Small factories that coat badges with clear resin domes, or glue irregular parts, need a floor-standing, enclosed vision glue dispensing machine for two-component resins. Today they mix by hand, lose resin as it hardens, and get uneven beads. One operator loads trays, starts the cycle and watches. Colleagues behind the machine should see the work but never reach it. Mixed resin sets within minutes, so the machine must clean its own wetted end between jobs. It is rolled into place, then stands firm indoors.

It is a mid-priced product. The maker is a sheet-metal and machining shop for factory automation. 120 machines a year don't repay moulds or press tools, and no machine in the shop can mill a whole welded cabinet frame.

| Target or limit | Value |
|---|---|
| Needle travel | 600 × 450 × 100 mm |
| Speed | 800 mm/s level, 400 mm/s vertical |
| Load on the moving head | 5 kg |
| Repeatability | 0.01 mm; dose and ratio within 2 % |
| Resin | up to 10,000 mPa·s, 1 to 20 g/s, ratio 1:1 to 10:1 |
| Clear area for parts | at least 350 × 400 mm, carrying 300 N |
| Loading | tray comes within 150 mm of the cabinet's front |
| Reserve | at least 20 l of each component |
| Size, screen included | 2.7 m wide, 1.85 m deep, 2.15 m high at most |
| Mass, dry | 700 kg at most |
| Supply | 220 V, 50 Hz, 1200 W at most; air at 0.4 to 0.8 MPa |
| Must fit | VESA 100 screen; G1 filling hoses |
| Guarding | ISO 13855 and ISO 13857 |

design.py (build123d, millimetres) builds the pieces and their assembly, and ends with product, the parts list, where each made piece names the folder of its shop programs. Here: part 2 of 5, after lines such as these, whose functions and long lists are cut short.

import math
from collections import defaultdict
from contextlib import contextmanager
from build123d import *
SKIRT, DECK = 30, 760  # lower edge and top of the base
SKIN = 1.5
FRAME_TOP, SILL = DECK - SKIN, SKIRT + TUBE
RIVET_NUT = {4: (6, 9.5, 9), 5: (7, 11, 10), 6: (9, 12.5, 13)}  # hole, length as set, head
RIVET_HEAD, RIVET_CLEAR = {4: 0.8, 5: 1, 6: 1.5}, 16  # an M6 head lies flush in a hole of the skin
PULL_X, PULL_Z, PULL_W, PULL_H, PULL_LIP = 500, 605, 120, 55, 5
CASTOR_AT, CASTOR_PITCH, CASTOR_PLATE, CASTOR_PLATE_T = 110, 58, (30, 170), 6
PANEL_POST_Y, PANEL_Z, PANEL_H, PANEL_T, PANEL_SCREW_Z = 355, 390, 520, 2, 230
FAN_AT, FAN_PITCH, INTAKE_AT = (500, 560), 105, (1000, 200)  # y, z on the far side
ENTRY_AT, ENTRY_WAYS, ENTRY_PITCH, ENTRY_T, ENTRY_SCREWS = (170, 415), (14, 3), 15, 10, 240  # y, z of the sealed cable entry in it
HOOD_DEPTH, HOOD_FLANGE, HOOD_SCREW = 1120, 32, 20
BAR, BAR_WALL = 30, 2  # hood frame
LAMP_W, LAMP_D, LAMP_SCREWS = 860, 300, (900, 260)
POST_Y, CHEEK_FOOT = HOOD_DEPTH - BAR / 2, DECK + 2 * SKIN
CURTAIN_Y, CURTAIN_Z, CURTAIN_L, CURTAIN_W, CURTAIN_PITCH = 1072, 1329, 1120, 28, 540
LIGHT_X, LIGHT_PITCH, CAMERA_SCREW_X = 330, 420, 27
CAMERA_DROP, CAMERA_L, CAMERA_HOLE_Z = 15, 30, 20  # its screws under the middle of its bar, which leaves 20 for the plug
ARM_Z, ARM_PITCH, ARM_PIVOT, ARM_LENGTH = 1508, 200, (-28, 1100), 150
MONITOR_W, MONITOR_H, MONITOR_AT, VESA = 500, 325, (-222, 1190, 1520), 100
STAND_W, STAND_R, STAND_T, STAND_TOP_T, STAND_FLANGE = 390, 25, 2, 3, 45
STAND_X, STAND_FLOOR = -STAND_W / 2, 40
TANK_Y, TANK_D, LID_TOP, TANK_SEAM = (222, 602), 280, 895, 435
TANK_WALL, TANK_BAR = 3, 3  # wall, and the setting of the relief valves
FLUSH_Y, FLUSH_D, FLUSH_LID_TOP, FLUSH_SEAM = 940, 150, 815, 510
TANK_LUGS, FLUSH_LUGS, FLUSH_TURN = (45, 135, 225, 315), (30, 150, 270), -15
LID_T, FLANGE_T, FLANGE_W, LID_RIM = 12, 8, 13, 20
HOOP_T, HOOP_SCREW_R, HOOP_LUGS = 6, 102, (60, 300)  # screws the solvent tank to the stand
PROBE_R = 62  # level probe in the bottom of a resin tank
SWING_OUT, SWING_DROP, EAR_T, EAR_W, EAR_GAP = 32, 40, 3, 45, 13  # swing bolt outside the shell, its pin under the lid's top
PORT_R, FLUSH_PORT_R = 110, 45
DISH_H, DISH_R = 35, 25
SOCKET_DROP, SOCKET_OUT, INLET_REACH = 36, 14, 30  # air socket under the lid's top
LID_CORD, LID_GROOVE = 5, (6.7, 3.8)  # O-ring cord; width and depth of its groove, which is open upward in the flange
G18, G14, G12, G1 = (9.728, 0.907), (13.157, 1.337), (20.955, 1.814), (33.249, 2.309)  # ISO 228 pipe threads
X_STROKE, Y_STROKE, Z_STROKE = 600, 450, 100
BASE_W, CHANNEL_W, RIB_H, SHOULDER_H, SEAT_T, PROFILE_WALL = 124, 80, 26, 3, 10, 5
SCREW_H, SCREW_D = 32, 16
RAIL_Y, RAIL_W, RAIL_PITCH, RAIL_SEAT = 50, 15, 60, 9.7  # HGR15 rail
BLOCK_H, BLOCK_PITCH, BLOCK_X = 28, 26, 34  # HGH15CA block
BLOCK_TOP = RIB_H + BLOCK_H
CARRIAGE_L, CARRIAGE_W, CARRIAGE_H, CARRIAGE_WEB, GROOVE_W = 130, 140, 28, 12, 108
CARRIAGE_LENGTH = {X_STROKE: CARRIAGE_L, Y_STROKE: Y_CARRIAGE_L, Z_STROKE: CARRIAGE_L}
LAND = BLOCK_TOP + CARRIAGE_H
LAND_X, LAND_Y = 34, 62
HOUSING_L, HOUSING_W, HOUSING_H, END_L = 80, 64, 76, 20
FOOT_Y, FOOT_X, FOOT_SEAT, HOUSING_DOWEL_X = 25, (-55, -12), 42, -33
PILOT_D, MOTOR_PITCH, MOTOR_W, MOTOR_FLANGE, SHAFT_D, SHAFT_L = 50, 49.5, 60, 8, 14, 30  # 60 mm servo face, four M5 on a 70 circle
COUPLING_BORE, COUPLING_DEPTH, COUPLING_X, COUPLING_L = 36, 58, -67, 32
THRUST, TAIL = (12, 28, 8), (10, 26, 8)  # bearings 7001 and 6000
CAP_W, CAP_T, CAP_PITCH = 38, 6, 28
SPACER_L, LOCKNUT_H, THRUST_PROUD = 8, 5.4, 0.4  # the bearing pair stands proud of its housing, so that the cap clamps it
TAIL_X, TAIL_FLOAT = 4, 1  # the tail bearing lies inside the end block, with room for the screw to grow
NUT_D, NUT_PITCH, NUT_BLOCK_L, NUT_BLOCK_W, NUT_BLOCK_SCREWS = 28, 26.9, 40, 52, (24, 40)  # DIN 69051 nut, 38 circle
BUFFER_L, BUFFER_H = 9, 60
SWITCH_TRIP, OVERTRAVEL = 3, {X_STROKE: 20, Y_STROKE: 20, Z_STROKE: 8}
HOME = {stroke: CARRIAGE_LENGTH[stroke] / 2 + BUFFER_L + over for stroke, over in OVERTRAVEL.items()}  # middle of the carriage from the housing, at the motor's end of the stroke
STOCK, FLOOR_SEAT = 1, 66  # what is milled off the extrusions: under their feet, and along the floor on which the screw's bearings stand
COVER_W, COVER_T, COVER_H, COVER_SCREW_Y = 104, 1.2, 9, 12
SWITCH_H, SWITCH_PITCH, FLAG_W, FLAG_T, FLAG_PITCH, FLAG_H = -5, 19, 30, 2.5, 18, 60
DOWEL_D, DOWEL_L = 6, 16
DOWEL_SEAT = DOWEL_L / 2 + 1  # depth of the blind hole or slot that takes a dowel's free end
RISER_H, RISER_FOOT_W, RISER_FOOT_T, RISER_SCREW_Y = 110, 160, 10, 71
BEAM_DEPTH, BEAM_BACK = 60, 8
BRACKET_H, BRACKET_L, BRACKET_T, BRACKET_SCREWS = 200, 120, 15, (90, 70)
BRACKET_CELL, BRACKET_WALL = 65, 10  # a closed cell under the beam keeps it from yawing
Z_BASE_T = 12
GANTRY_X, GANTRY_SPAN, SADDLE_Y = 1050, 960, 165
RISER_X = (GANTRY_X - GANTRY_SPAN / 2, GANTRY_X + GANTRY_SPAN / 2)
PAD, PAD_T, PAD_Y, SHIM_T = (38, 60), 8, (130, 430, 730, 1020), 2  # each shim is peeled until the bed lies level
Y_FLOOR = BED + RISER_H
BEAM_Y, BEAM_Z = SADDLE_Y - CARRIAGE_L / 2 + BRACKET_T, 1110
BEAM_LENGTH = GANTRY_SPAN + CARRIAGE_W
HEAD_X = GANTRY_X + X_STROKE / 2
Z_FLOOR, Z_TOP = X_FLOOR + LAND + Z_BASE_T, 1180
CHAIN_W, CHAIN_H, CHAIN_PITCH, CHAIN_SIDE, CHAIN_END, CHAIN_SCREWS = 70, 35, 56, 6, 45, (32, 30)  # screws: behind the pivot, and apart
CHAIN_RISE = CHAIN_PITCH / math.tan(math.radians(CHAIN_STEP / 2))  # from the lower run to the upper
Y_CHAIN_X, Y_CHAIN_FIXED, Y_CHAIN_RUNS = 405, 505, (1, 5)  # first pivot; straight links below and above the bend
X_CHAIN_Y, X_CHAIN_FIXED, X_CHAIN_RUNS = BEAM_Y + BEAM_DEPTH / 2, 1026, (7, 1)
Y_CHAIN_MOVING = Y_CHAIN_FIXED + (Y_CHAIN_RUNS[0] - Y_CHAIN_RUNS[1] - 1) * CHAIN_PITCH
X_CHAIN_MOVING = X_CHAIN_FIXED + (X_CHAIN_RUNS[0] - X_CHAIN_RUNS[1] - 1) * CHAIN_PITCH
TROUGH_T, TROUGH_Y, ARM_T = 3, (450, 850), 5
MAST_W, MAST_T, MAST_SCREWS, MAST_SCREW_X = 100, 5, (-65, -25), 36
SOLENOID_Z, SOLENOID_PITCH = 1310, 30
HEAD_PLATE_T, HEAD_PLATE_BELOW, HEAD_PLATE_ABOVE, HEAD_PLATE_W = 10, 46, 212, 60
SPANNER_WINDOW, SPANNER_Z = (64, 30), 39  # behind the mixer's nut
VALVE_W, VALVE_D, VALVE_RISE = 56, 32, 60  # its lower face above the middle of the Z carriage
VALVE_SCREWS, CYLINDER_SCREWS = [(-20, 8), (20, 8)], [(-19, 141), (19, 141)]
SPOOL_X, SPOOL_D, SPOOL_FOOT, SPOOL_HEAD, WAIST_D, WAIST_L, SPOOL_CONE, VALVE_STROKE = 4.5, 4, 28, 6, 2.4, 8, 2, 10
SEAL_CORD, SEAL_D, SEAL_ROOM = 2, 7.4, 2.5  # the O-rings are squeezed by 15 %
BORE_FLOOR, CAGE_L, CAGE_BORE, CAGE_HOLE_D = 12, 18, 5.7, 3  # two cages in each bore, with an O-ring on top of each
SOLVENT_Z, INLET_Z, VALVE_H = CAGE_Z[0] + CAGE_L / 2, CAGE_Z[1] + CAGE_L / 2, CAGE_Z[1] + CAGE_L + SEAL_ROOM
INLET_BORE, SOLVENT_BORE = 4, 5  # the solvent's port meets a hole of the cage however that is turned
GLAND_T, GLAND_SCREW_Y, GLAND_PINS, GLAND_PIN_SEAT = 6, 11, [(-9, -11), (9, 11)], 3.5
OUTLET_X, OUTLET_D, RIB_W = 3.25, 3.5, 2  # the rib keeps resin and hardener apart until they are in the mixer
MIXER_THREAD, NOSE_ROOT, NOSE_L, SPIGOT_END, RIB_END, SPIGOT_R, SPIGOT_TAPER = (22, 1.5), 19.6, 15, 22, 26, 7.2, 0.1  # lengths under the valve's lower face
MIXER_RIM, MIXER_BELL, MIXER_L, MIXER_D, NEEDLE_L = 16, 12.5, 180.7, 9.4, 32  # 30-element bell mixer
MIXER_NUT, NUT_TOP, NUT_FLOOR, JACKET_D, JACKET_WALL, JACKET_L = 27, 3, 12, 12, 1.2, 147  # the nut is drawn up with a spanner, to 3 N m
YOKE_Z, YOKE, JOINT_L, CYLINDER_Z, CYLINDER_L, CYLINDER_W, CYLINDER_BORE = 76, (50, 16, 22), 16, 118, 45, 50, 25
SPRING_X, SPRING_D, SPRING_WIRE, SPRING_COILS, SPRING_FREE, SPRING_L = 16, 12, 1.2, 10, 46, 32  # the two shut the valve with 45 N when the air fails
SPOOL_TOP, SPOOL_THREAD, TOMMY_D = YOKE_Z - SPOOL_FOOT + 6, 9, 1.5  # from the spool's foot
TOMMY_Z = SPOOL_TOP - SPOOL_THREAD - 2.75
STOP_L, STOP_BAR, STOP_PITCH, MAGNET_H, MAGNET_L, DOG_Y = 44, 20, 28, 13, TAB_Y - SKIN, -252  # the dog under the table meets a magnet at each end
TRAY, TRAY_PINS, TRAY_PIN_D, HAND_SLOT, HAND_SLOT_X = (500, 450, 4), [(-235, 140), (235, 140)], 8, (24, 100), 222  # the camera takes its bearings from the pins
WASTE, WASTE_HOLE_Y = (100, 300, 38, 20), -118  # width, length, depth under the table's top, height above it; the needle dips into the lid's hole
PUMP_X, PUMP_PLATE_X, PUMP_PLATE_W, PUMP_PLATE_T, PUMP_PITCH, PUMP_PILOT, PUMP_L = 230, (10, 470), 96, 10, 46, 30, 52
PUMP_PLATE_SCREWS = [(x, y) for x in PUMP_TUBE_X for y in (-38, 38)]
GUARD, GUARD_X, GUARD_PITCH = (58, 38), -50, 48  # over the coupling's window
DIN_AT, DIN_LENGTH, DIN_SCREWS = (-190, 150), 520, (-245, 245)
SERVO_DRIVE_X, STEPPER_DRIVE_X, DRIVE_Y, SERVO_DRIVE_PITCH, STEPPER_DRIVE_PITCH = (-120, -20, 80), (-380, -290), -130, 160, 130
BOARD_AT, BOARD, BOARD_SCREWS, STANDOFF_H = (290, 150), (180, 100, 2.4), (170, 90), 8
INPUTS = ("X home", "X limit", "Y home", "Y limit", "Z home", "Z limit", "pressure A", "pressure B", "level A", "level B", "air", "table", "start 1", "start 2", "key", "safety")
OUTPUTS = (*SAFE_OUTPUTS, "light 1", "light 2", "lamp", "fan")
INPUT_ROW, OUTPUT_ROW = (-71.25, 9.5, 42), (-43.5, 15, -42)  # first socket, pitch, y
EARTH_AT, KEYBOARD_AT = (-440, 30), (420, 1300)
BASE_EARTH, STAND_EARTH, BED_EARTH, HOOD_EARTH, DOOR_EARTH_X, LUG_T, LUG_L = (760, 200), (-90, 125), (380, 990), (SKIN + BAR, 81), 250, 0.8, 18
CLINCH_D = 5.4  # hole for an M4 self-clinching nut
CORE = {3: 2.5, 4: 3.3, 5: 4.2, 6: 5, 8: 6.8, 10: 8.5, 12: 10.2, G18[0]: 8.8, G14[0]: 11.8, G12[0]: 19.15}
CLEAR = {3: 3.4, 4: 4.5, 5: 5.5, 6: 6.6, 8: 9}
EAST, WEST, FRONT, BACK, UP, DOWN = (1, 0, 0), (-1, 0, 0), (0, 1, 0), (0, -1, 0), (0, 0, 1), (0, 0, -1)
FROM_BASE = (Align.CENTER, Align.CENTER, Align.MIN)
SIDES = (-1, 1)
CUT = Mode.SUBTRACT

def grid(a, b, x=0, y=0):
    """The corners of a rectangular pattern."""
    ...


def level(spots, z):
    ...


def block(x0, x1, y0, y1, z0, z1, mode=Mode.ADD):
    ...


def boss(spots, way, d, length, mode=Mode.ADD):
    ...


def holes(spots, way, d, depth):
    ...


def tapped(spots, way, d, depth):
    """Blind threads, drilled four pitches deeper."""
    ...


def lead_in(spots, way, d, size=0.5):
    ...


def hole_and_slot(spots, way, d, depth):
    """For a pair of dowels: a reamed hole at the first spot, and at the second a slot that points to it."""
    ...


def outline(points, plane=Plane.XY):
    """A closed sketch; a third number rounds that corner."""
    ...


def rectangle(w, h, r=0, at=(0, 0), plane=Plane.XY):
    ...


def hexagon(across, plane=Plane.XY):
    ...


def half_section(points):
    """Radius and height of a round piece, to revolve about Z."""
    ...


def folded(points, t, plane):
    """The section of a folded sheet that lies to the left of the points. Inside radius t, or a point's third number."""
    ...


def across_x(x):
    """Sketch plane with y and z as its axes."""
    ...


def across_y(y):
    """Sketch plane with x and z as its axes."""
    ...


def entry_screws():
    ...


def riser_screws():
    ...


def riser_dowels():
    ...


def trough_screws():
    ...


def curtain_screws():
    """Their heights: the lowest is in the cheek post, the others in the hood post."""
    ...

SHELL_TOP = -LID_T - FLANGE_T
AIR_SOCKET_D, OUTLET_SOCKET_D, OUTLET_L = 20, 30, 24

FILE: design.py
def dish_line(d):
    """The outside of a spun bottom: a flat for the outlet, a shallow cone, a knuckle and a short straight."""
    fall = 0.05 * d
    return [(OUTLET_SOCKET_D / 2 - 2.9, 0), (0.15 * d, 0, DISH_R), (d / 2, fall, DISH_R), (d / 2, fall + DISH_H)]


def dish_height(d, r):
    """Of the cone's outside, above the flat."""
    _, (r0, _, _), (r1, fall, _), _ = dish_line(d)
    return fall * (r - r0) / (r1 - r0)


def dish(d):
    with BuildPart() as bottom:
        revolve(folded(dish_line(d), TANK_WALL, Plane.XZ))
    return bottom.part


def make_tank_bottom():
    with BuildPart() as bottom:
        add(dish(TANK_D))
        holes([(0, PROBE_R, 0)], UP, AIR_SOCKET_D + 0.2, DISH_H)
    return bottom.part


def make_flush_bottom():
    return dish(FLUSH_D)


def seal_radius(d):
    return d / 2 + 5


def groove_radius(d):
    """The O-ring lies against the groove's outer wall, where the pressure pushes it."""
    return seal_radius(d) + (LID_CORD - LID_GROOVE[0]) / 2


def tank_flange(d):
    """It is clamped to a flat plate while it is welded."""
    width, depth = LID_GROOVE
    with BuildPart() as flange:
        with BuildSketch():
            Circle(d / 2 + FLANGE_W)
            Circle(d / 2 - TANK_WALL, mode=CUT)
        extrude(amount=FLANGE_T)
        with BuildSketch(Plane.XY.offset(FLANGE_T)):
            Circle(groove_radius(d) + width / 2)
            Circle(groove_radius(d) - width / 2, mode=CUT)
        extrude(amount=-depth, mode=CUT)
    return flange.part


def make_tank_flange():
    return tank_flange(TANK_D)


def make_flush_flange():
    return tank_flange(FLUSH_D)


def make_flush_hoop():
    """Takes the pull of the short ears off the shell, and is screwed to the stand's top"""
    lugs = [Rot(0, 0, turn) * Pos(HOOP_SCREW_R, 0) for turn in HOOP_LUGS]
    with BuildPart() as hoop:
        with BuildSketch():
            Circle(FLUSH_D / 2 + FLANGE_W)
            with Locations(*[lug_ * Pos(-10, 0) for lug_ in lugs]):
                SlotOverall(44, 24)
            Circle(FLUSH_D / 2 + 0.1, mode=CUT)
        extrude(amount=HOOP_T)
        holes([lug_.position for lug_ in lugs], UP, 8, HOOP_T)
    return hoop.part


def lid(d, lugs, ports):
    swing = d / 2 + SWING_OUT
    with BuildPart() as cover:
        with BuildSketch():
            Circle(d / 2 + LID_RIM)
            with PolarLocations(swing - 8, len(lugs), lugs[0]):
                RectangleRounded(44, 36, 10)
            with PolarLocations(swing + 10, len(lugs), lugs[0]):
                SlotOverall(32, 12, mode=CUT)
        extrude(amount=-LID_T)
        for x, y, size in ports:
            holes([(x, y, 0)], DOWN, size, LID_T)
    return cover.part


def make_tank_lid():
    return lid(TANK_D, TANK_LUGS, [(0, PORT_R, 30.2), (-PORT_R, 0, G14[0]), (PORT_R, 0, G14[0]), (0, 0, G12[0])])


def make_flush_lid():
    return lid(FLUSH_D, FLUSH_LUGS, [(FLUSH_PORT_R, 0, G14[0]), (0, 0, G12[0])])


def ear(height):
    """Carries the swing bolt's pin. It is welded to the shell and under the flange."""
    with BuildPart() as plate:
        extrude(outline([(0, -height), (EAR_W, -height, 3), (EAR_W, SHELL_TOP, 8), (0, SHELL_TOP)], Plane.XZ), EAR_T / 2, FRONT, both=True)
        holes([(SWING_OUT, -EAR_T / 2, -SWING_DROP)], FRONT, 10.4, EAR_T)
    return plate.part


def make_tank_ear():
    return ear(LID_TOP - DECK)


def make_flush_ear():
    return ear(FLUSH_LID_TOP - DECK - HOOP_T)


def make_outlet_socket():
    r = OUTLET_SOCKET_D / 2
    with BuildPart() as socket:
        revolve(half_section([(0, -OUTLET_L), (r - 0.5, -OUTLET_L), (r, 0.5 - OUTLET_L), (r, 0), (r - 3, 0), (r - 3, TANK_WALL), (0, TANK_WALL)]))
        holes([(0, 0, -OUTLET_L)], UP, G12[0], 16)
        holes([(0, 0, -OUTLET_L)], UP, CORE[G12[0]], OUTLET_L + TANK_WALL)
    return socket.part


def make_air_socket():
    r = AIR_SOCKET_D / 2
    with BuildPart() as socket:
        revolve(half_section([(0, -4), (r - 0.5, -4), (r, -3.5), (r, SOCKET_OUT - 0.5), (r - 0.5, SOCKET_OUT), (0, SOCKET_OUT)]))
        holes([(0, 0, SOCKET_OUT)], DOWN, G14[0], 12)
        holes([(0, 0, SOCKET_OUT)], DOWN, CORE[G14[0]], SOCKET_OUT + 4)
    return socket.part


def make_fill_neck():
    r = G1[0] / 2
    with BuildPart() as neck:
        revolve(half_section([(12.5, -5), (14.5, -5), (15, -4.5), (15, 0), (34, 0), (34, 5), (33, 6), (19, 6), (19, 20), (15, 20), (15, 25), (r, 25), (r, 39.5), (r - 1.5, 41), (12.5, 41)]))
    return neck.part


# ================================================================ linear axes
def span(stroke):
    """Clear length between motor housing and end block."""
    return stroke + 2 * HOME[stroke]


def rail_holes(length):
    count = int(length - 30) // RAIL_PITCH + 1
    return [length / 2 + (k - (count - 1) / 2) * RAIL_PITCH for k in range(count)]


def housing_feet():
    return [(x, s * FOOT_Y) for x in FOOT_X for s in SIDES]


def housing_dowels():
    return [(HOUSING_DOWEL_X, s * FOOT_Y) for s in SIDES]


def end_feet(x):
    return [(x, s * FOOT_Y) for s in SIDES]


def switch_places(stroke):
    """The flag's edge trips each switch just past the end of the stroke."""
    out = FLAG_W / 2 + SWITCH_TRIP
    return HOME[stroke] - out, HOME[stroke] + stroke + out


def switch_screws(stroke):
    return [x + s * SWITCH_PITCH / 2 for x in switch_places(stroke) for s in SIDES]


def carriage_shift(stroke):
    """On a long carriage the blocks move out, and the seat of its load moves to one end, by this much."""
    return (CARRIAGE_LENGTH[stroke] - CARRIAGE_L) / 2


def land_screws(x=0):
    return grid(2 * LAND_X, 2 * LAND_Y, x)


def land_dowels(x=0):
    return [(x, s * LAND_Y) for s in SIDES]


def beam_profile():
    """Outline and void of the X beam's extrusion, before it is milled."""
    a, c, top, w = BASE_W / 2, CHANNEL_W / 2, RIB_H + SHOULDER_H, PROFILE_WALL
    outer = [(-a, -BEAM_DEPTH - STOCK, 1), (a, -BEAM_DEPTH - STOCK, 1), (a, top, 1), (c, top), (c, STOCK, 1), (-c, STOCK, 1), (-c, top), (-a, top, 1)]
    void = [(w - a, BEAM_BACK - BEAM_DEPTH), (a - w, BEAM_BACK - BEAM_DEPTH), (a - w, RIB_H - SEAT_T), (c + w, RIB_H - SEAT_T), (c + w, -SEAT_T),
            (-c - w, -SEAT_T), (-c - w, RIB_H - SEAT_T), (w - a, RIB_H - SEAT_T)]
    return outer, [(x, y, 2) for x, y in void]


def riser_profile():
    a, c, top, w, f = BASE_W / 2, CHANNEL_W / 2, RIB_H + SHOULDER_H, PROFILE_WALL, RISER_FOOT_W / 2
    foot = RISER_FOOT_T - RISER_H
    outer = [(-f, -RISER_H - STOCK, 1), (f, -RISER_H - STOCK, 1), (f, foot, 1), (a, foot, 2), (a, STOCK, 2), (-c, STOCK, 1), (-c, top), (-a, top, 1), (-a, foot, 2), (-f, foot, 1)]
    void = [(w - a, w - RISER_H), (a - w, w - RISER_H), (a - w, -SEAT_T), (-c - w, -SEAT_T), (-c - w, RIB_H - SEAT_T), (w - a, RIB_H - SEAT_T)]
    return outer, [(x, y, 2) for x, y in void]


def rail_seats(x0, x1, sides):
    for s in sides:
        block(x0, x1, s * CHANNEL_W / 2, s * (RAIL_Y + RAIL_W / 2), RIB_H, RIB_H + SHOULDER_H, CUT)


def milled_faces(x0, x1, depth):
    """The underside of an extrusion, and the strip of its floor that is cut in one set-up with the rail seats."""
    block(x0, x1, -RISER_FOOT_W, RISER_FOOT_W, -depth, -depth - STOCK, CUT)
    block(x0, x1, -FLOOR_SEAT / 2, FLOOR_SEAT / 2, 0, STOCK, CUT)


def riser(x0):
    x1 = span(Y_STROKE) + END_L
    with BuildPart() as body:
        outer, void = riser_profile()
        extrude(outline(outer, across_x(x0)), x1 - x0, EAST)
        extrude(outline(void, across_x(x0)), x1 - x0, EAST, mode=CUT)
        milled_faces(x0, x1, RISER_H)
        rail_seats(x0, x1, [-1])
        holes([(x, -RAIL_Y, RIB_H) for x in rail_holes(span(Y_STROKE))], DOWN, 4, SEAT_T)
        holes(level(end_feet(x1 - END_L / 2), 0), DOWN, 5, SEAT_T)
        holes(level(riser_screws(), -RISER_H), UP, CLEAR[6], RISER_FOOT_T)
    return body.part


def make_drive_riser():
    with BuildPart() as body:
        add(riser(-HOUSING_L))
        hole_and_slot(level(riser_dowels(), -RISER_H), UP, DOWEL_D, RISER_FOOT_T)
        holes(level(housing_feet(), 0), DOWN, 5, SEAT_T)
        holes(level(housing_dowels(), 0), DOWN, DOWEL_D, SEAT_T)
        holes([(x, -BASE_W / 2, SWITCH_H) for x in switch_screws(Y_STROKE)], FRONT, 3, PROFILE_WALL)
    return body.part


def make_idle_riser():
    with BuildPart() as body:
        add(riser(-END_L))
        holes(level(end_feet(-END_L / 2), 0), DOWN, 5, SEAT_T)
    return body.part


X_ORIGIN = HEAD_X - X_STROKE - HOME[X_STROKE]


def make_beam():
    x0 = GANTRY_X - BEAM_LENGTH / 2 - X_ORIGIN
    with BuildPart() as beam:
        outer, void = beam_profile()
        extrude(outline(outer, across_x(x0)), BEAM_LENGTH, EAST)
        extrude(outline(void, across_x(x0)), BEAM_LENGTH, EAST, mode=CUT)
        milled_faces(x0, x0 + BEAM_LENGTH, BEAM_DEPTH)
        rail_seats(x0, x0 + BEAM_LENGTH, SIDES)
        holes([(x, s * RAIL_Y, RIB_H) for x in rail_holes(span(X_STROKE)) for s in SIDES], DOWN, 4, SEAT_T)
        holes(level(housing_feet() + end_feet(span(X_STROKE) + END_L / 2), 0), DOWN, 5, SEAT_T)
        holes(level(housing_dowels(), 0), DOWN, DOWEL_D, SEAT_T)
        holes([(x, BASE_W / 2, SWITCH_H) for x in switch_screws(X_STROKE)], BACK, 3, PROFILE_WALL)
        holes([p for x in RISER_X for p in level(grid(*BRACKET_SCREWS, x - X_ORIGIN), -BEAM_DEPTH)], UP, 6, BEAM_BACK)
        holes([(x - X_ORIGIN, 0, -BEAM_DEPTH) for x in RISER_X], UP, DOWEL_D, BEAM_BACK)
        holes([(X_CHAIN_FIXED - CHAIN_SCREWS[0] - X_ORIGIN, -BASE_W / 2, (s * CHAIN_SCREWS[1] - BEAM_DEPTH) / 2) for s in SIDES], FRONT, 5, PROFILE_WALL)
    return beam.part


def z_base_spots(spots):
    """The X carriage's pattern, in the frame of the Z axis."""
    return [(Z_TOP - BEAM_Z + y, x) for x, y in spots]


def make_z_base():
    x0, x1, top = -HOUSING_L, span(Z_STROKE) + END_L, RIB_H + SHOULDER_H
    with BuildPart() as base:
        extrude(rectangle(x1 - x0, BASE_W, 3, ((x0 + x1) / 2, 0), Plane.XY.offset(top)), top + Z_BASE_T, DOWN)
        block(x0, x1, -CHANNEL_W / 2, CHANNEL_W / 2, 0, top, CUT)
        rail_seats(x0, x1, SIDES)
        tapped([(x, s * RAIL_Y, RIB_H) for x in rail_holes(span(Z_STROKE)) for s in SIDES], DOWN, 4, 9)
        holes(level(housing_feet() + end_feet(x1 - END_L / 2) + [(x, s * MAST_SCREW_X) for x in MAST_SCREWS for s in SIDES], 0), DOWN, 5, Z_BASE_T)
        holes(level(housing_dowels() + z_base_spots(land_dowels()), 0), DOWN, DOWEL_D, Z_BASE_T)
        holes(level(z_base_spots(land_screws()), 0), DOWN, CLEAR[5], Z_BASE_T)
        tapped([(x, -BASE_W / 2, SWITCH_H) for x in switch_screws(Z_STROKE)], FRONT, 3, 7)
    return base.part


def block_places(stroke):
    return [s * (BLOCK_X + carriage_shift(stroke)) for s in SIDES]


def block_screws(stroke, sides=SIDES):
    return [p for x in block_places(stroke) for s in sides for p in grid(BLOCK_PITCH, BLOCK_PITCH, x, s * RAIL_Y)]


def carriage_plate(stroke):
    length, shift = CARRIAGE_LENGTH[stroke], carriage_shift(stroke)
    with BuildPart() as carriage:
        extrude(rectangle(length, CARRIAGE_W, 3), CARRIAGE_H, UP)
        block(-length / 2, length / 2, -GROOVE_W / 2, GROOVE_W / 2, CARRIAGE_WEB, CARRIAGE_H, CUT)
        holes(level(block_screws(stroke), 0), UP, CLEAR[4], CARRIAGE_WEB)
        holes([(x, y, CARRIAGE_WEB) for x, y in block_screws(stroke) if abs(y) > GROOVE_W / 2], UP, 8, CARRIAGE_H)
        holes(level(grid(*NUT_BLOCK_SCREWS), 0), UP, CLEAR[5], CARRIAGE_WEB)
        tapped(level(land_screws(shift), CARRIAGE_H), DOWN, 5, 13)
        hole_and_slot(level(land_dowels(shift), CARRIAGE_H), DOWN, DOWEL_D, DOWEL_SEAT)
        for s in SIDES:
            tapped([(k * FLAG_PITCH / 2, s * CARRIAGE_W / 2, FLAG_H - BLOCK_TOP) for k in SIDES], (0, -s, 0), 3, 8)
    return carriage.part


def make_carriage():
    """Of X and of Z."""
    return carriage_plate(X_STROKE)


def make_y_carriage():
    return carriage_plate(Y_STROKE)


def on_axis(x, pitch):
    return [(x, y, z) for y, z in grid(pitch, pitch, 0, SCREW_H)]


def coupling_housing():
    """What motor housing and pump housing share: feet, motor face, and the room for the coupling with its window."""
    back = [(-HOUSING_L, 0, SCREW_H)]
    with BuildPart() as housing:
        extrude(rectangle(HOUSING_L, HOUSING_W, 2, (-HOUSING_L / 2, 0)), HOUSING_H, UP)
        holes(back, EAST, COUPLING_BORE, COUPLING_DEPTH)
        holes(back, EAST, PILOT_D, 4)
        lead_in(back, EAST, PILOT_D)
        tapped(on_axis(-HOUSING_L, MOTOR_PITCH), EAST, 5, 14)
        extrude(rectangle(36, 30, 6, (COUPLING_X + COUPLING_L / 2, 0), Plane.XY.offset(HOUSING_H)), HOUSING_H - SCREW_H - 8, DOWN, mode=CUT)
        holes(level(housing_feet(), 0), UP, CLEAR[5], FOOT_SEAT)
        holes(level(housing_feet(), FOOT_SEAT), UP, 10, HOUSING_H)
    return housing.part


def make_motor_housing():
    mouth = [(0, 0, SCREW_H)]
    with BuildPart() as housing:
        add(coupling_housing())
        holes(mouth, WEST, THRUST[1] - 4, HOUSING_L - COUPLING_DEPTH)
        holes(mouth, WEST, THRUST[1], 2 * THRUST[2] - THRUST_PROUD)
        lead_in(mouth, WEST, THRUST[1])
        tapped(on_axis(0, CAP_PITCH) + [(0, 0, BUFFER_H)], WEST, 4, 8)
        tapped([(-END_L / 2, s * COVER_SCREW_Y, HOUSING_H) for s in SIDES], DOWN, 4, 9)
        hole_and_slot(level(housing_dowels(), 0), UP, DOWEL_D, DOWEL_SEAT)
    return housing.part


def guard_screws():
    return [(GUARD_X + s * GUARD_PITCH / 2, 0) for s in SIDES]


def make_pump_housing():
    mouth = [(0, 0, SCREW_H)]
    with BuildPart() as housing:
        add(coupling_housing())
        holes(mouth, WEST, PUMP_PILOT, HOUSING_L - COUPLING_DEPTH)
        lead_in(mouth, WEST, PUMP_PILOT)
        tapped([(0, y, z) for y, z in grid(PUMP_PITCH - 18, PUMP_PITCH, 0, SCREW_H)], WEST, 5, 10)
        tapped(level(guard_screws(), HOUSING_H), DOWN, 4, 9)
    return housing.part


def make_coupling_guard():
    with BuildPart() as guard:
        extrude(rectangle(*GUARD, 3, (GUARD_X, 0)), COVER_T, UP)
        holes(level(guard_screws(), 0), UP, CLEAR[4], COVER_T)
    return guard.part


def make_end_block():
    mouth = [(0, 0, SCREW_H)]
    with BuildPart() as end:
        extrude(rectangle(END_L, HOUSING_W, 2, (END_L / 2, 0)), HOUSING_H, UP)
        holes(mouth, EAST, TAIL[1] - 4, END_L)
        holes(mouth, EAST, TAIL[1], TAIL_X + TAIL[2] + TAIL_FLOAT)
        lead_in(mouth, EAST, TAIL[1])
        tapped([(0, 0, BUFFER_H)], EAST, 4, 8)
        tapped([(END_L / 2, s * COVER_SCREW_Y, HOUSING_H) for s in SIDES], DOWN, 4, 9)
        holes(level(end_feet(END_L / 2), 0), UP, CLEAR[5], FOOT_SEAT)
        holes(level(end_feet(END_L / 2), FOOT_SEAT), UP, 10, HOUSING_H)
    return end.part


def make_bearing_cap():
    with BuildPart() as cap:
        extrude(rectangle(CAP_W + 2, CAP_W + 2, 4), CAP_T, UP)
        holes([(0, 0, 0)], UP, THRUST[1] - 4, CAP_T)
        holes(level(grid(CAP_PITCH, CAP_PITCH), 0), UP, CLEAR[4], CAP_T)
    return cap.part


def make_bearing_spacer():
    r = THRUST[0] / 2 + 0.05
    with BuildPart() as spacer:
        revolve(half_section([(r, 0), (8, 0), (8.3, 0.3), (8.3, SPACER_L - 0.3), (8, SPACER_L), (r, SPACER_L)]))
    return spacer.part


def make_nut_housing():
    half, x = BLOCK_TOP - SCREW_H, NUT_BLOCK_L / 2
    with BuildPart() as housing:
        extrude(rectangle(NUT_BLOCK_W, 2 * half, 2, plane=across_x(-x)), NUT_BLOCK_L, EAST)
        holes([(x, 0, 0)], WEST, NUT_D, NUT_BLOCK_L)
        lead_in([(x, 0, 0)], WEST, NUT_D)
        tapped([(x, y, z) for y, z in grid(NUT_PITCH, NUT_PITCH)], WEST, 5, 12)
        tapped(level(grid(*NUT_BLOCK_SCREWS), half), DOWN, 5, 10)
    return housing.part


def cover(stroke, start):
    a, x1 = COVER_W / 2, span(stroke) + END_L
    with BuildPart() as lid_:
        extrude(folded([(a, COVER_T - COVER_H), (a, COVER_T), (-a, COVER_T), (-a, COVER_T - COVER_H)], COVER_T, across_x(start)), x1 - start, EAST)
        holes([(x, s * COVER_SCREW_Y, 0) for x in (-END_L / 2, x1 - END_L / 2) for s in SIDES], UP, CLEAR[4], COVER_T)
    return lid_.part


def make_x_cover():
    return cover(X_STROKE, -HOUSING_L)


def make_y_cover():
    return cover(Y_STROKE, -HOUSING_L)


def make_idle_cover():
    return cover(Y_STROKE, -END_L)


def make_z_cover():
    return cover(Z_STROKE, -HOUSING_L)


def make_flag():
    reach = FLAG_H - SWITCH_H - 5
    with BuildPart() as flag:
        extrude(rectangle(FLAG_W, reach + 6, 2, (0, (6 - reach) / 2)), FLAG_T, UP)
        holes([(s * FLAG_PITCH / 2, 0, 0) for s in SIDES], UP, CLEAR[3], FLAG_T)
    return flag.part


def bracket_profile():
    """Outline and void of its extrusion."""
    y0, y1, t, w = -CARRIAGE_L / 2, BRACKET_L - CARRIAGE_L / 2, BRACKET_T, BRACKET_WALL
    outer = [(y0, 0, 1), (y1, 0, 1), (y1, BRACKET_CELL, 5), (y0 + t, BRACKET_CELL, 2), (y0 + t, BRACKET_H, 2), (y0, BRACKET_H, 2)]
    return outer, [(y, z, 3) for y, z in ((y0 + t, t), (y1 - w, t), (y1 - w, BRACKET_CELL - w), (y0 + t, BRACKET_CELL - w))]


def bracket_screws():
    return grid(*BRACKET_SCREWS, 0, BEAM_Z - Y_FLOOR - LAND)

def make_beam_bracket():
    with BuildPart() as bracket:
        outer, void = bracket_profile()
        extrude(outline(outer, across_x(-CARRIAGE_W / 2)), CARRIAGE_W, EAST)
        extrude(outline(void, across_x(-CARRIAGE_W / 2)), CARRIAGE_W, EAST, mode=CUT)
        holes([(y, x, BRACKET_CELL) for x, y in land_screws()], DOWN, 10, BRACKET_WALL)  # for the screws and their driver
        holes([(y, x, 0) for x, y in land_screws()], UP, CLEAR[5], BRACKET_T)
        holes([(y, x, 0) for x, y in land_dowels()], UP, DOWEL_D, BRACKET_T)
        holes([(x, -CARRIAGE_L / 2, z) for x, z in bracket_screws()], FRONT, CLEAR[6], BRACKET_T)
        holes([(0, -CARRIAGE_L / 2, BEAM_Z - Y_FLOOR - LAND)], FRONT, DOWEL_D, BRACKET_T)
    return bracket.part


def make_chain_arm():
    x0, x1 = Y_CHAIN_X - CHAIN_W / 2 - RISER_X[0], 10 - LAND_Y
    with BuildPart() as arm:
        extrude(rectangle(x1 - x0, 2 * LAND_X + 15, 4, ((x0 + x1) / 2, 0)), ARM_T, UP)
        holes([(-LAND_Y, s * LAND_X, 0) for s in SIDES], UP, CLEAR[5], ARM_T)
        holes([(Y_CHAIN_X - RISER_X[0] + s * CHAIN_SCREWS[1] / 2, Y_CHAIN_MOVING - CHAIN_SCREWS[0] - SADDLE_Y, 0) for s in SIDES], UP, 5, ARM_T)
    return arm.part


def make_chain_trough():
    a = CHAIN_W / 2 + 2 * TROUGH_T + 1
    with BuildPart() as trough:
        extrude(folded([(-a, 25), (-a, 0), (a, 0), (a, 25)], TROUGH_T, across_y(TROUGH_Y[0])), TROUGH_Y[1] - TROUGH_Y[0], FRONT)
        holes([(x - Y_CHAIN_X, y, 0) for x, y in trough_screws()], UP, CLEAR[5], TROUGH_T)
    return trough.part


MAST_TOP, MAST_Y = BEAM_Z + BASE_W / 2 + round(CHAIN_RISE), Z_FLOOR - Z_BASE_T


def make_chain_mast():
    """Leans toward the moving end of the X chain, and carries it on a tongue."""
    a, foot, shoulder, neck = MAST_W / 2, Z_TOP + 12, SOLENOID_Z + 20, MAST_TOP - 20
    x0, x1 = X_CHAIN_MOVING - CHAIN_END - 5 - HEAD_X, X_CHAIN_MOVING - CHAIN_H / 2 - 0.5 - HEAD_X + 2
    with BuildPart() as mast:
        extrude(outline([(-a, foot, 4), (a, foot, 4), (a, shoulder, 10), (x1, neck - 10, 6), (x1, neck), (x0, neck), (x0, shoulder - 20, 20), (-a, Z_TOP + 75, 20)], across_y(MAST_Y)), MAST_T, BACK)
        extrude(folded([(MAST_Y, neck), (MAST_Y, MAST_TOP), (X_CHAIN_Y - CHAIN_W / 2, MAST_TOP)], MAST_T, across_x(x0)), x1 - x0, EAST)
        holes([(s * MAST_SCREW_X, MAST_Y, Z_TOP - x) for x in MAST_SCREWS for s in SIDES], BACK, CLEAR[5], MAST_T)
        holes([(s * SOLENOID_PITCH / 2, MAST_Y, SOLENOID_Z) for s in SIDES], BACK, 3, MAST_T)
        holes([(X_CHAIN_MOVING - CHAIN_SCREWS[0] - HEAD_X, X_CHAIN_Y + s * CHAIN_SCREWS[1] / 2, MAST_TOP) for s in SIDES], DOWN, 5, MAST_T)
    return mast.part


# ================================================================ head
def make_head_plate():
    """x across and y up, from the middle of the Z carriage."""
    a, b, low = CARRIAGE_W / 2, HEAD_PLATE_W / 2, HEAD_PLATE_BELOW
    with BuildPart() as plate:
        extrude(outline([(-a, -low, 5), (a, -low, 5), (a, low, 5), (b, low + a - b, 12), (b, HEAD_PLATE_ABOVE, 5), (-b, HEAD_PLATE_ABOVE, 5), (-b, low + a - b, 12), (-a, low, 5)]),
                HEAD_PLATE_T, UP)
        holes([(y, x, 0) for x, y in land_screws()], UP, CLEAR[5], HEAD_PLATE_T)
        holes([(y, x, 0) for x, y in land_dowels()], UP, DOWEL_D, HEAD_PLATE_T)
        holes([(x, z + VALVE_RISE, 0) for x, z in VALVE_SCREWS + CYLINDER_SCREWS], UP, 5, HEAD_PLATE_T)
        extrude(rectangle(*SPANNER_WINDOW, 6, (0, SPANNER_Z)), HEAD_PLATE_T, UP, mode=CUT)
    return plate.part


def spools(z):
    return [(s * SPOOL_X, 0, z) for s in SIDES]


def springs(z):
    return [(s * SPRING_X, 0, z) for s in SIDES]


def gland_screws(z):
    return [(0, s * GLAND_SCREW_Y, z) for s in SIDES]


def spigot_radius(below):
    return SPIGOT_R - SPIGOT_TAPER * (below - NOSE_L)


def nose_line():
    """Radius and height, from the rib's end to the thread's root."""
    r = MIXER_THREAD[0] / 2
    return [(spigot_radius(RIB_END), -RIB_END), (SPIGOT_R, -NOSE_L), (r - 1, -NOSE_L), (r, 1 - NOSE_L), (r, -NUT_TOP)]


def make_valve_body():
    """Glue enters each bore above its lower O-ring, and solvent below it, so that both outlets are flushed."""
    with BuildPart() as body:
        extrude(rectangle(VALVE_W, VALVE_D, 2), VALVE_H, UP)
        revolve(half_section([(0, -RIB_END), *nose_line(), (NOSE_ROOT / 2, -NUT_TOP), (NOSE_ROOT / 2, 0), (0, 0)]))
        for s in SIDES:
            block(s * RIB_W / 2, s * SPIGOT_R, -SPIGOT_R, SPIGOT_R, -RIB_END, -SPIGOT_END, CUT)
        holes([(s * OUTLET_X, 0, -SPIGOT_END) for s in SIDES], UP, OUTLET_D, SPIGOT_END + BORE_FLOOR)
        holes(spools(VALVE_H), DOWN, SEAL_D - 0.2, VALVE_H - BORE_FLOOR)
        holes(spools(VALVE_H), DOWN, SEAL_D, VALVE_H - BORE_FLOOR - 0.5)
        tapped(gland_screws(VALVE_H), DOWN, 4, 8)
        holes(level(GLAND_PINS, VALVE_H), DOWN, 3, 5)
        for s in SIDES:
            for z, size, depth, bore in ((INLET_Z, G14[0], 11, INLET_BORE), (SOLVENT_Z, G18[0], 7, SOLVENT_BORE)):
                tapped([(s * VALVE_W / 2, 0, z)], (-s, 0, 0), size, depth)
                holes([(s * VALVE_W / 2, 0, z)], (-s, 0, 0), bore, VALVE_W / 2 - SPOOL_X)
        holes([(x, VALVE_D / 2, z) for x, z in VALVE_SCREWS], BACK, CLEAR[5], VALVE_D)
    return body.part


def cage_line():
    """Radius and height of its outside, which is 0.05 under the bore."""
    r = (SEAL_D - 0.05) / 2
    return [(r - 0.25, 0), (r, 1), (r, CAGE_L)]


def make_seal_cage():
    """Its land guides the spool and backs the O-ring."""
    land = (SPOOL_D + 0.1) / 2
    with BuildPart() as cage:
        revolve(half_section([(CAGE_BORE / 2, 0), *cage_line(), (land, CAGE_L), (land, CAGE_L - 1), (CAGE_BORE / 2, CAGE_L - 1)]))
        holes([(-SEAL_D / 2, 0, CAGE_L / 2)], EAST, CAGE_HOLE_D, SEAL_D)
        holes([(0, -SEAL_D / 2, CAGE_L / 2)], FRONT, CAGE_HOLE_D, SEAL_D)
    return cage.part


def make_valve_gland():
    with BuildPart() as gland:
        extrude(rectangle(VALVE_W - 2, VALVE_D - 1, 3), GLAND_T, UP)
        holes(spools(0), UP, SPOOL_D + 0.2, GLAND_T)
        holes(springs(0), UP, SPRING_D + 0.5, GLAND_T)
        holes(gland_screws(0), UP, CLEAR[4], GLAND_T)
        hole_and_slot(level(GLAND_PINS, 0), UP, 3, GLAND_PIN_SEAT)
    return gland.part


def waist_line():
    """Radius and height, from the spool's foot."""
    r, waist = SPOOL_D / 2, SPOOL_HEAD + SPOOL_CONE
    return [(r - 0.5, 0), (r, 1), (r, SPOOL_HEAD), (WAIST_D / 2, waist), (WAIST_D / 2, waist + WAIST_L), (r, waist + WAIST_L + SPOOL_CONE)]


def make_valve_spool():
    """Head and stem are equally thick, so the glue's pressure doesn't move it. A pin in the cross hole holds it while its nut is tightened."""
    r, top, neck = SPOOL_D / 2, SPOOL_TOP, SPOOL_TOP - SPOOL_THREAD
    with BuildPart() as spool:
        revolve(half_section([(0, 0), *waist_line(), (r, neck - 1.5), (1.15, neck - 1.5), (1.15, neck), (1.5, neck), (1.5, top - 0.4), (1.1, top), (0, top)]))
        holes([(0, r, TOMMY_Z)], BACK, TOMMY_D, SPOOL_D)
    return spool.part


def make_valve_spring():
    return make_ring(SPRING_D - 2 * SPRING_WIRE, SPRING_D, SPRING_L)


def make_valve_yoke():
    with BuildPart() as yoke:
        extrude(rectangle(*YOKE[:2], 2), YOKE[2], UP)
        tapped(spools(0), UP, 3, 7)
        holes(springs(0), UP, SPRING_D + 0.5, VALVE_H + SPRING_L - YOKE_Z)
        tapped([(0, 0, YOKE[2])], DOWN, 6, 9)
    return yoke.part


def make_mixer_nut():
    """Its floor draws the mixer's bell onto the valve's tapered spigot."""
    top, floor = [(0, 0, -NUT_TOP)], MIXER_RIM + MIXER_BELL
    with BuildPart() as nut:
        extrude(hexagon(MIXER_NUT, Plane.XY.offset(-NUT_TOP)), floor + NUT_FLOOR - NUT_TOP, DOWN)
        holes(top, DOWN, MIXER_THREAD[0], NOSE_L)
        holes(top, DOWN, MIXER_THREAD[0] - MIXER_THREAD[1], floor - NUT_TOP)
        holes(top, DOWN, JACKET_D + 0.05, floor + NUT_FLOOR)
    return nut.part


def make_mixer_jacket():
    """Backs the plastic mixer against the glue's pressure, and holds its tip in place."""
    return make_ring(JACKET_D - 2 * JACKET_WALL, JACKET_D, JACKET_L)


# ================================================================ metering and controls
def make_pump_plate():
    with BuildPart() as plate:
        extrude(rectangle(PUMP_PLATE_X[1] - PUMP_PLATE_X[0], PUMP_PLATE_W, 6, (sum(PUMP_PLATE_X) / 2, 0)), PUMP_PLATE_T, UP)
        holes(level(PUMP_PLATE_SCREWS, 0), UP, CLEAR[6], PUMP_PLATE_T)
        holes([(PUMP_X - x, y, 0) for x, y in housing_feet()], UP, 5, PUMP_PLATE_T)
    return plate.part


def panel_screws():
    drives = [(x, DRIVE_Y + s * pitch / 2) for row, pitch in ((SERVO_DRIVE_X, SERVO_DRIVE_PITCH), (STEPPER_DRIVE_X, STEPPER_DRIVE_PITCH)) for x in row for s in SIDES]
    return drives + [(DIN_AT[0] + x, DIN_AT[1]) for x in DIN_SCREWS]


def make_electrical_plate():
    a = PANEL_H / 2
    with BuildPart() as plate:
        extrude(folded([(-a, 18), (-a, -PANEL_T), (a, -PANEL_T), (a, 18)], PANEL_T, across_x(-GANTRY_SPAN / 2 - 20)), GANTRY_SPAN + 40, EAST)
        holes(level(grid(GANTRY_SPAN, 2 * PANEL_SCREW_Z), 0), DOWN, 8, PANEL_T)
        holes(level(panel_screws(), 0), DOWN, CLINCH_D, PANEL_T)
        holes(level([EARTH_AT], 0), DOWN, 5, PANEL_T)
        holes(level(grid(*BOARD_SCREWS, *BOARD_AT), 0), DOWN, 4.2, PANEL_T)
    return plate.part


def board_socket(name):
    row, (first, pitch, y) = (INPUTS, INPUT_ROW) if name in INPUTS else (OUTPUTS, OUTPUT_ROW)
    return first + pitch * row.index(name), y


def make_io_board():
    with BuildPart() as board:
        extrude(rectangle(*BOARD[:2], 2), BOARD[2], UP)
        holes(level(grid(*BOARD_SCREWS), 0), UP, 3.2, BOARD[2])
    return board.part


# ================================================================ bought: fasteners
def shank(d, length, top=0):
    tip = min(0.12 * d, 0.6)
    return [(0, -length), (d / 2 - tip, -length), (d / 2, tip - length), (d / 2, top)]


def make_cap_screw(d, length):
    head, key = {3: (5.5, 2.5), 4: (7, 3), 5: (8.5, 4), 6: (10, 5), 10: (16, 8)}[d]
    with BuildPart() as screw:
        revolve(half_section(shank(d, length) + [(head / 2, 0), (head / 2, 0.9 * d), (head / 2 - 0.1 * d, d), (0, d)]))
        extrude(hexagon(key, Plane.XY.offset(d)), 0.55 * d, DOWN, mode=CUT)
    return screw.part


def make_button_screw(d, length):
    head, key = {4: (7.6, 2.5), 5: (9.5, 3), 6: (10.5, 4)}[d]
    with BuildPart() as screw:
        revolve(half_section(shank(d, length) + [(head / 2, 0), (head / 2, 0.08 * d), (0.45 * head, 0.22 * d), (0.4 * d, 0.55 * d), (0, 0.55 * d)]))
        extrude(hexagon(key, Plane.XY.offset(0.55 * d)), 0.33 * d, DOWN, mode=CUT)
    return screw.part


def make_sunk_screw(d, length):
    with BuildPart() as screw:
        revolve(half_section(shank(d, length, -0.62 * d) + [(1.12 * d, 0), (0, 0)]))
        extrude(hexagon({4: 2.5, 8: 5}[d]), 0.4 * d, DOWN, mode=CUT)
    return screw.part


def make_nut(d, across, height):
    with BuildPart() as nut:
        extrude(hexagon(across), height, UP)
        holes([(0, 0, 0)], UP, d, height)
    return nut.part


def make_lock_nut(d, across, body, height):
    with BuildPart() as nut:
        extrude(hexagon(across), body, UP)
        revolve(half_section([(0, body), (0.47 * across, body), (0.4 * across, height), (0, height)]))
        holes([(0, 0, 0)], UP, d, height)
    return nut.part


def make_bearing_locknut():
    with BuildPart() as nut:
        add(make_ring(THRUST[0], 22, LOCKNUT_H))
        with PolarLocations(11, 4):
            Box(4, 3, LOCKNUT_H, align=FROM_BASE, mode=CUT)
    return nut.part


def make_ring(bore, outside, width):
    with BuildPart() as ring:
        with BuildSketch():
            Circle(outside / 2)
            Circle(bore / 2, mode=CUT)
        extrude(amount=width)
    return ring.part


def make_clinch_nut(d, neck, body, height):
    with BuildPart() as nut:
        revolve(half_section([(d / 2, -0.9), (neck / 2, -0.9), (neck / 2, 0), (body / 2, 0), (body / 2, height), (d / 2, height)]))
    return nut.part


def make_rivet_nut(d, wall):
    """As set: its sleeve has folded out behind the wall."""
    hole, length, head = RIVET_NUT[d]
    r, mouth = hole / 2, d / 2 + 0.3
    with BuildPart() as nut:
        revolve(half_section([(mouth, RIVET_HEAD[d]), (head / 2, RIVET_HEAD[d]), (head / 2, 0), (r, 0), (r, -wall), (r + 1.5, -wall), (r + 1.5, -wall - 1.5), (r, -wall - 1.5),
                              (r, -length), (d / 2, -length), (d / 2, -wall - 2), (mouth, -wall - 2)]))
    return nut.part


def make_dowel(d, length):
    r, c = d / 2, d / 10
    with BuildPart() as dowel:
        revolve(half_section([(0, 0), (r - c, 0), (r, c), (r, length - c), (r - c, length), (0, length)]))
    return dowel.part


def make_tray_pin():
    """Its nose finds the tray from 3 aside."""
    r, press = TRAY_PIN_D / 2, (DOWEL_D + 0.02) / 2
    with BuildPart() as pin:
        revolve(half_section([(0, -10), (press - 0.5, -10), (press, -9), (press, 0), (r, 0), (r, 3, 3), (0.8, 10, 0.5), (0, 10)]))
    return pin.part


def make_shim():
    with BuildPart() as shim:
        extrude(rectangle(*PAD, 4), SHIM_T, UP)
        holes([(0, 0, 0)], UP, CLEAR[8], SHIM_T)
    return shim.part


def make_o_ring(bore, cord):
    with BuildPart() as ring:
        Torus((bore + cord) / 2, cord / 2)
    return ring.part


def make_circlip():
    with BuildPart() as clip:
        add(make_ring(9.6, 13.6, 1))
        block(0, 8, -0.5, 0.5, 0, 1, CUT)
    return clip.part


def make_stud(d=5, length=12):
    with BuildPart() as stud:
        revolve(half_section([(0, 0), (d / 2, 0), (d / 2, length - 0.6), (d / 2 - 0.6, length), (0, length)]))
    return stud.part


def make_weld_stud(d=5, length=12):
    with BuildPart() as stud:
        add(make_stud(d, length))
        boss([(0, 0, 0)], UP, d + 1.5, LUG_T)
    return stud.part


def make_ring_terminal():
    with BuildPart() as lug:
        add(make_ring(5.3, 10, LUG_T))
        block(4, 9, -2, 2, 0, LUG_T)
        boss([(7, 0, 2.4)], EAST, 4.6, LUG_L - 7)
    return lug.part


# ================================================================ bought: cabinet hardware
def make_castor():
    with BuildPart() as castor:
        extrude(rectangle(73, 73, 6), 6, DOWN)
        holes(level(grid(CASTOR_PITCH, CASTOR_PITCH), 0), DOWN, 7, 6)
        revolve(half_section([(0, -6), (30, -6), (30, -18), (33, -24), (33, -30), (0, -30)]))
        for s in SIDES:
            extrude(outline([(-30, -28), (26, -28), (26, -45), (-12, -62), (-30, -62)], across_y(s * 14)), 4, (0, s, 0))
        boss([(-20, -12.5, 25 - SILL)], FRONT, 50, 25)
        boss([(-20, -15, 25 - SILL)], FRONT, 10, 30)
        boss([(22, 0, -28)], DOWN, 12, SILL - 36)
        boss([(22, 0, -50)], DOWN, 26, 8)
        boss([(22, 0, -SILL)], UP, 34, 10)
    return castor.part


def make_stand_foot():
    with BuildPart() as foot:
        revolve(half_section([(0, 0), (20, 0), (20, 6), (8, 14), (6, 14), (6, STAND_FLOOR + STAND_T), (0, STAND_FLOOR + STAND_T)]))
        extrude(hexagon(17, Plane.XY.offset(14)), 7, UP)
    return foot.part


def make_pull():
    w, h = PULL_W - 2 * PULL_LIP, PULL_H - 2 * PULL_LIP
    with BuildPart() as pull:
        extrude(rectangle(PULL_W, PULL_H, 4), 3, UP)
        extrude(rectangle(w, h, 2), 18, DOWN)
        extrude(rectangle(w - 4, h - 4, 2, plane=Plane.XY.offset(3)), 19, DOWN, mode=CUT)
        extrude(outline([(PULL_H / 2, 3), (PULL_H / 2 - 2, 10, 5), (2, 10, 1), (2, 7), (14, 7), (14, 3)], across_x(4 - PULL_W / 2)), PULL_W - 8, EAST)
        for s in SIDES:
            extrude(outline([(s * w / 2, -SKIN - 0.1), (s * (w / 2 + 0.6), -SKIN - 0.1), (s * w / 2, -9)], across_y(-8)), 16, FRONT)
    return pull.part


def make_door_magnet():
    with BuildPart() as magnet:
        revolve(half_section([(0, -8), (2.5, -8), (2.5, 0), (7, 0), (7, MAGNET_L - 8), (10, MAGNET_L - 8), (10, MAGNET_L), (0, MAGNET_L)]))
    return magnet.part


def make_bush(d, grip):
    r = d / 2
    with BuildPart() as bush:
        revolve(half_section([(r - 1.2, -9), (r - 0.5, -9), (r + 0.5, -grip), (r, -grip), (r, 0), (r + 2.5, 0), (r + 2.5, 2), (r - 1.2, 2)]))
        with PolarLocations(r, 4):
            Box(5, 2, 9, align=(Align.CENTER, Align.CENTER, Align.MAX), mode=CUT)
    return bush.part


def make_cable_entry():
    with BuildPart() as entry:
        extrude(rectangle(ENTRY_SCREWS + 16, ENTRY_WAYS[1] * ENTRY_PITCH + 22, 5), ENTRY_T, UP)
        with GridLocations(ENTRY_PITCH, ENTRY_PITCH, *ENTRY_WAYS):
            Cylinder(5.25, ENTRY_T, align=FROM_BASE, mode=CUT)  # each insert closes round its lead
        holes(level(entry_screws(), 0), UP, CLEAR[4], ENTRY_T)
    return entry.part


def make_cord_gland():
    with BuildPart() as gland:
        extrude(hexagon(24), 6, UP)
        revolve(half_section([(0, -10), (10, -10), (10, 0), (11, 6), (11, 20), (7, 26), (0, 26)]))
        holes([(0, 0, -10)], UP, 10.5, 36)
    return gland.part


def make_mains_plug():
    """Its cord enters at the origin."""
    with BuildPart() as plug:
        extrude(outline([(-16, -8, 2), (-16, 8, 2), (-36, 17, 8), (-52, 17, 2), (-52, -17, 2), (-36, -17, 8)]), 12, UP, both=True)
        boss([(0, 0, 0)], WEST, 14, 17)
        for y, z in ((-7, -4), (7, -4), (0, 5)):
            block(-70, -52, y - 0.75, y + 0.75, z - 3, z + 3)
    return plug.part


def make_air_plug():
    """Its hose enters at the origin."""
    with BuildPart() as plug:
        extrude(hexagon(14, Plane.YZ), 26, EAST)
        boss([(26, 0, 0)], EAST, 10, 18)
        holes([(0, 0, 0)], EAST, 5.5, 44)
    return plug.part


def make_fan():
    with BuildPart() as fan:
        extrude(rectangle(120, 120, 6), 25, UP)
        holes([(0, 0, 0)], UP, 114, 25)
        boss([(0, 0, 2)], UP, 44, 23)
        with Locations((0, 0, 23.5)):
            Box(118, 5, 3)
            Box(5, 118, 3)
        with PolarLocations(37, 7):
            with Locations((0, 0, 12)):
                Box(36, 24, 1.5, rotation=(35, 0, 0))
        holes(level(grid(FAN_PITCH, FAN_PITCH), 0), UP, CLEAR[4], 25)
    return fan.part


def make_push_button(head, height):
    with BuildPart() as button:
        revolve(half_section([(0, -42), (10, -42), (10, -14), (11, -14), (11, 0), (14.5, 0), (14.5, 4), (11, 6), (11, height - 12 if head > 30 else 7),
                              (head / 2, height - 12 if head > 30 else 7.5), (head / 2, height - 1 - head / 10 * (head > 30)), (head / 4, height), (0, height)]))
    return button.part


def make_light_curtain():
    """Its three brackets lie on the post, on z = 0, and the bar stands behind them."""
    x, tabs = POST_Y - CURTAIN_Y, [(0, z - CURTAIN_Z, 0) for z in curtain_screws()]
    with BuildPart() as bar:
        extrude(rectangle(CURTAIN_W, CURTAIN_L, 2, (x, 0)), 30, UP)
        extrude(rectangle(12, CURTAIN_L - 10, 2, (x, 0), Plane.XY.offset(30)), 1, DOWN, mode=CUT)
        for _, y, _ in tabs:
            extrude(rectangle(x + 8, 16, 2, (x / 2 - 4, y)), 3, UP)
        holes(tabs, UP, CLEAR[4], 3)
    return bar.part


def make_light_bar():
    with BuildPart() as bar:
        extrude(rectangle(LIGHT_PITCH + 20, 24, 2), 3, UP)
        extrude(outline([(12, 0), (12, 34, 2), (-4, 34, 2), (-12, 26, 2), (-12, 0)], across_x(10 - LIGHT_PITCH / 2)), LIGHT_PITCH - 20, EAST)
        holes([(s * LIGHT_PITCH / 2, 0, 0) for s in SIDES], UP, CLEAR[4], 3)
    return bar.part


def make_brow_lamp():
    with BuildPart() as lamp:
        extrude(rectangle(LAMP_SCREWS[0] + 20, LAMP_D + 20, 4), 3, UP)
        extrude(rectangle(LAMP_W, LAMP_D, 3), 14, DOWN)
        holes(level(grid(*LAMP_SCREWS), 0), UP, CLEAR[4], 3)
    return lamp.part


def make_camera():
    with BuildPart() as camera:
        extrude(rectangle(29, 29, 2), CAMERA_L, UP)
        holes([(0, 0, 0)], UP, 25.4, 5)  # C-mount
        holes([(s * 10, -14.5, CAMERA_HOLE_Z) for s in SIDES], FRONT, 3, 5)
        extrude(rectangle(11.8, 8.2, plane=Plane.XY.offset(CAMERA_L)), 12, DOWN, mode=CUT)  # RJ45
    return camera.part


def make_camera_plug():
    """The camera's back is z = 0; the lead leaves along +y."""
    with BuildPart() as plug:
        extrude(rectangle(11.7, 8.1), 12, DOWN)
        block(-7, 7, -6, 18, 0, 14)
        boss([(0, 18, 8)], FRONT, 8, 8)
    return plug.part


def make_lens():
    with BuildPart() as lens:
        revolve(half_section([(0, 4), (12.7, 4), (12.7, 0), (14, 0), (14, -8), (15, -8), (15, -16), (14, -16), (14, -22), (15, -22), (15, -32), (12, -32), (10, -29), (0, -30)]))
    return lens.part


def make_arm_wall_plate():
    """Origin on the pivot, at the plate's middle height."""
    wall, screw_y = -ARM_PIVOT[0], HOOD_DEPTH - BAR / 2 - ARM_PIVOT[1]
    with BuildPart() as plate:
        extrude(rectangle(50, ARM_PITCH + 30, 5, (-5, 0), across_x(wall)), 4, WEST)
        holes([(wall, screw_y, s * ARM_PITCH / 2) for s in SIDES], WEST, CLEAR[5], 4)
        extrude(outline([(wall - 2, -16), (wall - 2, 16), (-14, 16, 12), (-14, -16, 12)], Plane.XY.offset(-37)), 74, UP)
        boss([(0, 0, -85)], UP, 10, 170)
        for s in SIDES:
            boss([(0, 0, s * 82)], (0, 0, s), 18, 5)
    return plate.part


def make_upper_arm():
    with BuildPart() as arm:
        for z in (37.1, -81.9):
            with BuildSketch(Plane.XY.offset(z)):
                SlotCenterPoint((-ARM_LENGTH / 2, 0), (0, 0), 28)
            extrude(amount=44.8)
        boss([(-ARM_LENGTH, 0, -86)], UP, 10, 172)
        for s in SIDES:
            boss([(-ARM_LENGTH, 0, s * 20.1)], (0, 0, s), 26, 20)
            boss([(-ARM_LENGTH, 0, s * 81)], (0, 0, s), 18, 6)
        holes([(0, 0, -90)], UP, 10.1, 180)
    return arm.part


ELBOW = (ARM_PIVOT[0] - ARM_LENGTH, ARM_PIVOT[1], ARM_Z)


def make_forearm():
    x, y, z = (a - b for a, b in zip(MONITOR_AT, ELBOW))
    with BuildPart() as arm:
        with BuildSketch(Plane.XY.offset(-20)):
            SlotCenterPoint((x / 2, (y - 22) / 2), (0, 0), 28)
        extrude(amount=40)
        block(x - 18, x + 18, y - 22, y - 3, -20, 2 * z + 20)
        extrude(rectangle(VESA + 20, VESA + 20, 8, (x, z), across_y(y)), 3, BACK)
        holes([(a, y, b) for a, b in grid(VESA, VESA, x, z) + grid(75, 75, x, z)], BACK, CLEAR[4], 3)
        holes([(0, 0, -20)], UP, 10.1, 40)
    return arm.part


def make_monitor():
    """Its back lies on z = 0, the screen looks along +z."""
    with BuildPart() as monitor:
        loft([rectangle(330, 220, 20), rectangle(MONITOR_W - 40, MONITOR_H - 40, 10, plane=Plane.XY.offset(14))])
        extrude(rectangle(MONITOR_W, MONITOR_H, 4, plane=Plane.XY.offset(14)), 14, UP)
        extrude(rectangle(MONITOR_W - 22, MONITOR_H - 50, 1, (0, 10), Plane.XY.offset(28)), 1.5, DOWN, mode=CUT)
        holes(level(grid(VESA, VESA), 0), UP, 4, 10)  # VESA 100
        with BuildSketch():
            with Locations((0, 88)):
                with GridLocations(8, 0, 16, 1):
                    Rectangle(3, 20)
        extrude(amount=2, mode=CUT)
    return monitor.part


def make_keyboard():
    with BuildPart() as keyboard:
        extrude(rectangle(400, 135, 6), 14, UP)
        with BuildSketch(Plane.XY.offset(14)):
            with GridLocations(19, 21, 17, 5):
                Rectangle(16, 17)
        extrude(amount=5)
    return keyboard.part


def make_waste_box():
    """With its lid on; it hangs by its rim on z = 0."""
    w, length, depth, height = WASTE
    with BuildPart() as box:
        extrude(rectangle(w, length, 10), depth, DOWN)
        extrude(rectangle(w + 12, length + 12, 16), height, UP)
        extrude(rectangle(w - 3, length - 3, 8.5, plane=Plane.XY.offset(1.5 - depth)), depth + height - 3, UP, mode=CUT)
        holes([(0, WASTE_HOLE_Y, height)], DOWN, 24, 1.5)
    return box.part


# ================================================================ bought: tank and air fittings
def make_swing_bolt():
    with BuildPart() as bolt:
        boss([(0, -6, 0)], FRONT, 18, 12)
        boss([(0, 0, 5)], UP, 10, 60)
        holes([(0, -6, 0)], FRONT, 10.05, 12)
    return bolt.part


def make_eye_nut():
    with BuildPart() as nut:
        revolve(half_section([(0, 0), (12.5, 0), (12.5, 4), (9, 12), (0, 12)]))
        with Locations(Plane.XZ * Pos(0, 28)):
            Torus(18.5, 4)
        holes([(0, 0, 0)], UP, 10, 26)
    return nut.part


VENT_VALVE, DRAIN_VALVE = (G14[0], 20, 42, 8), (G12[0], 30, 62, 14)  # thread, body, length, bore
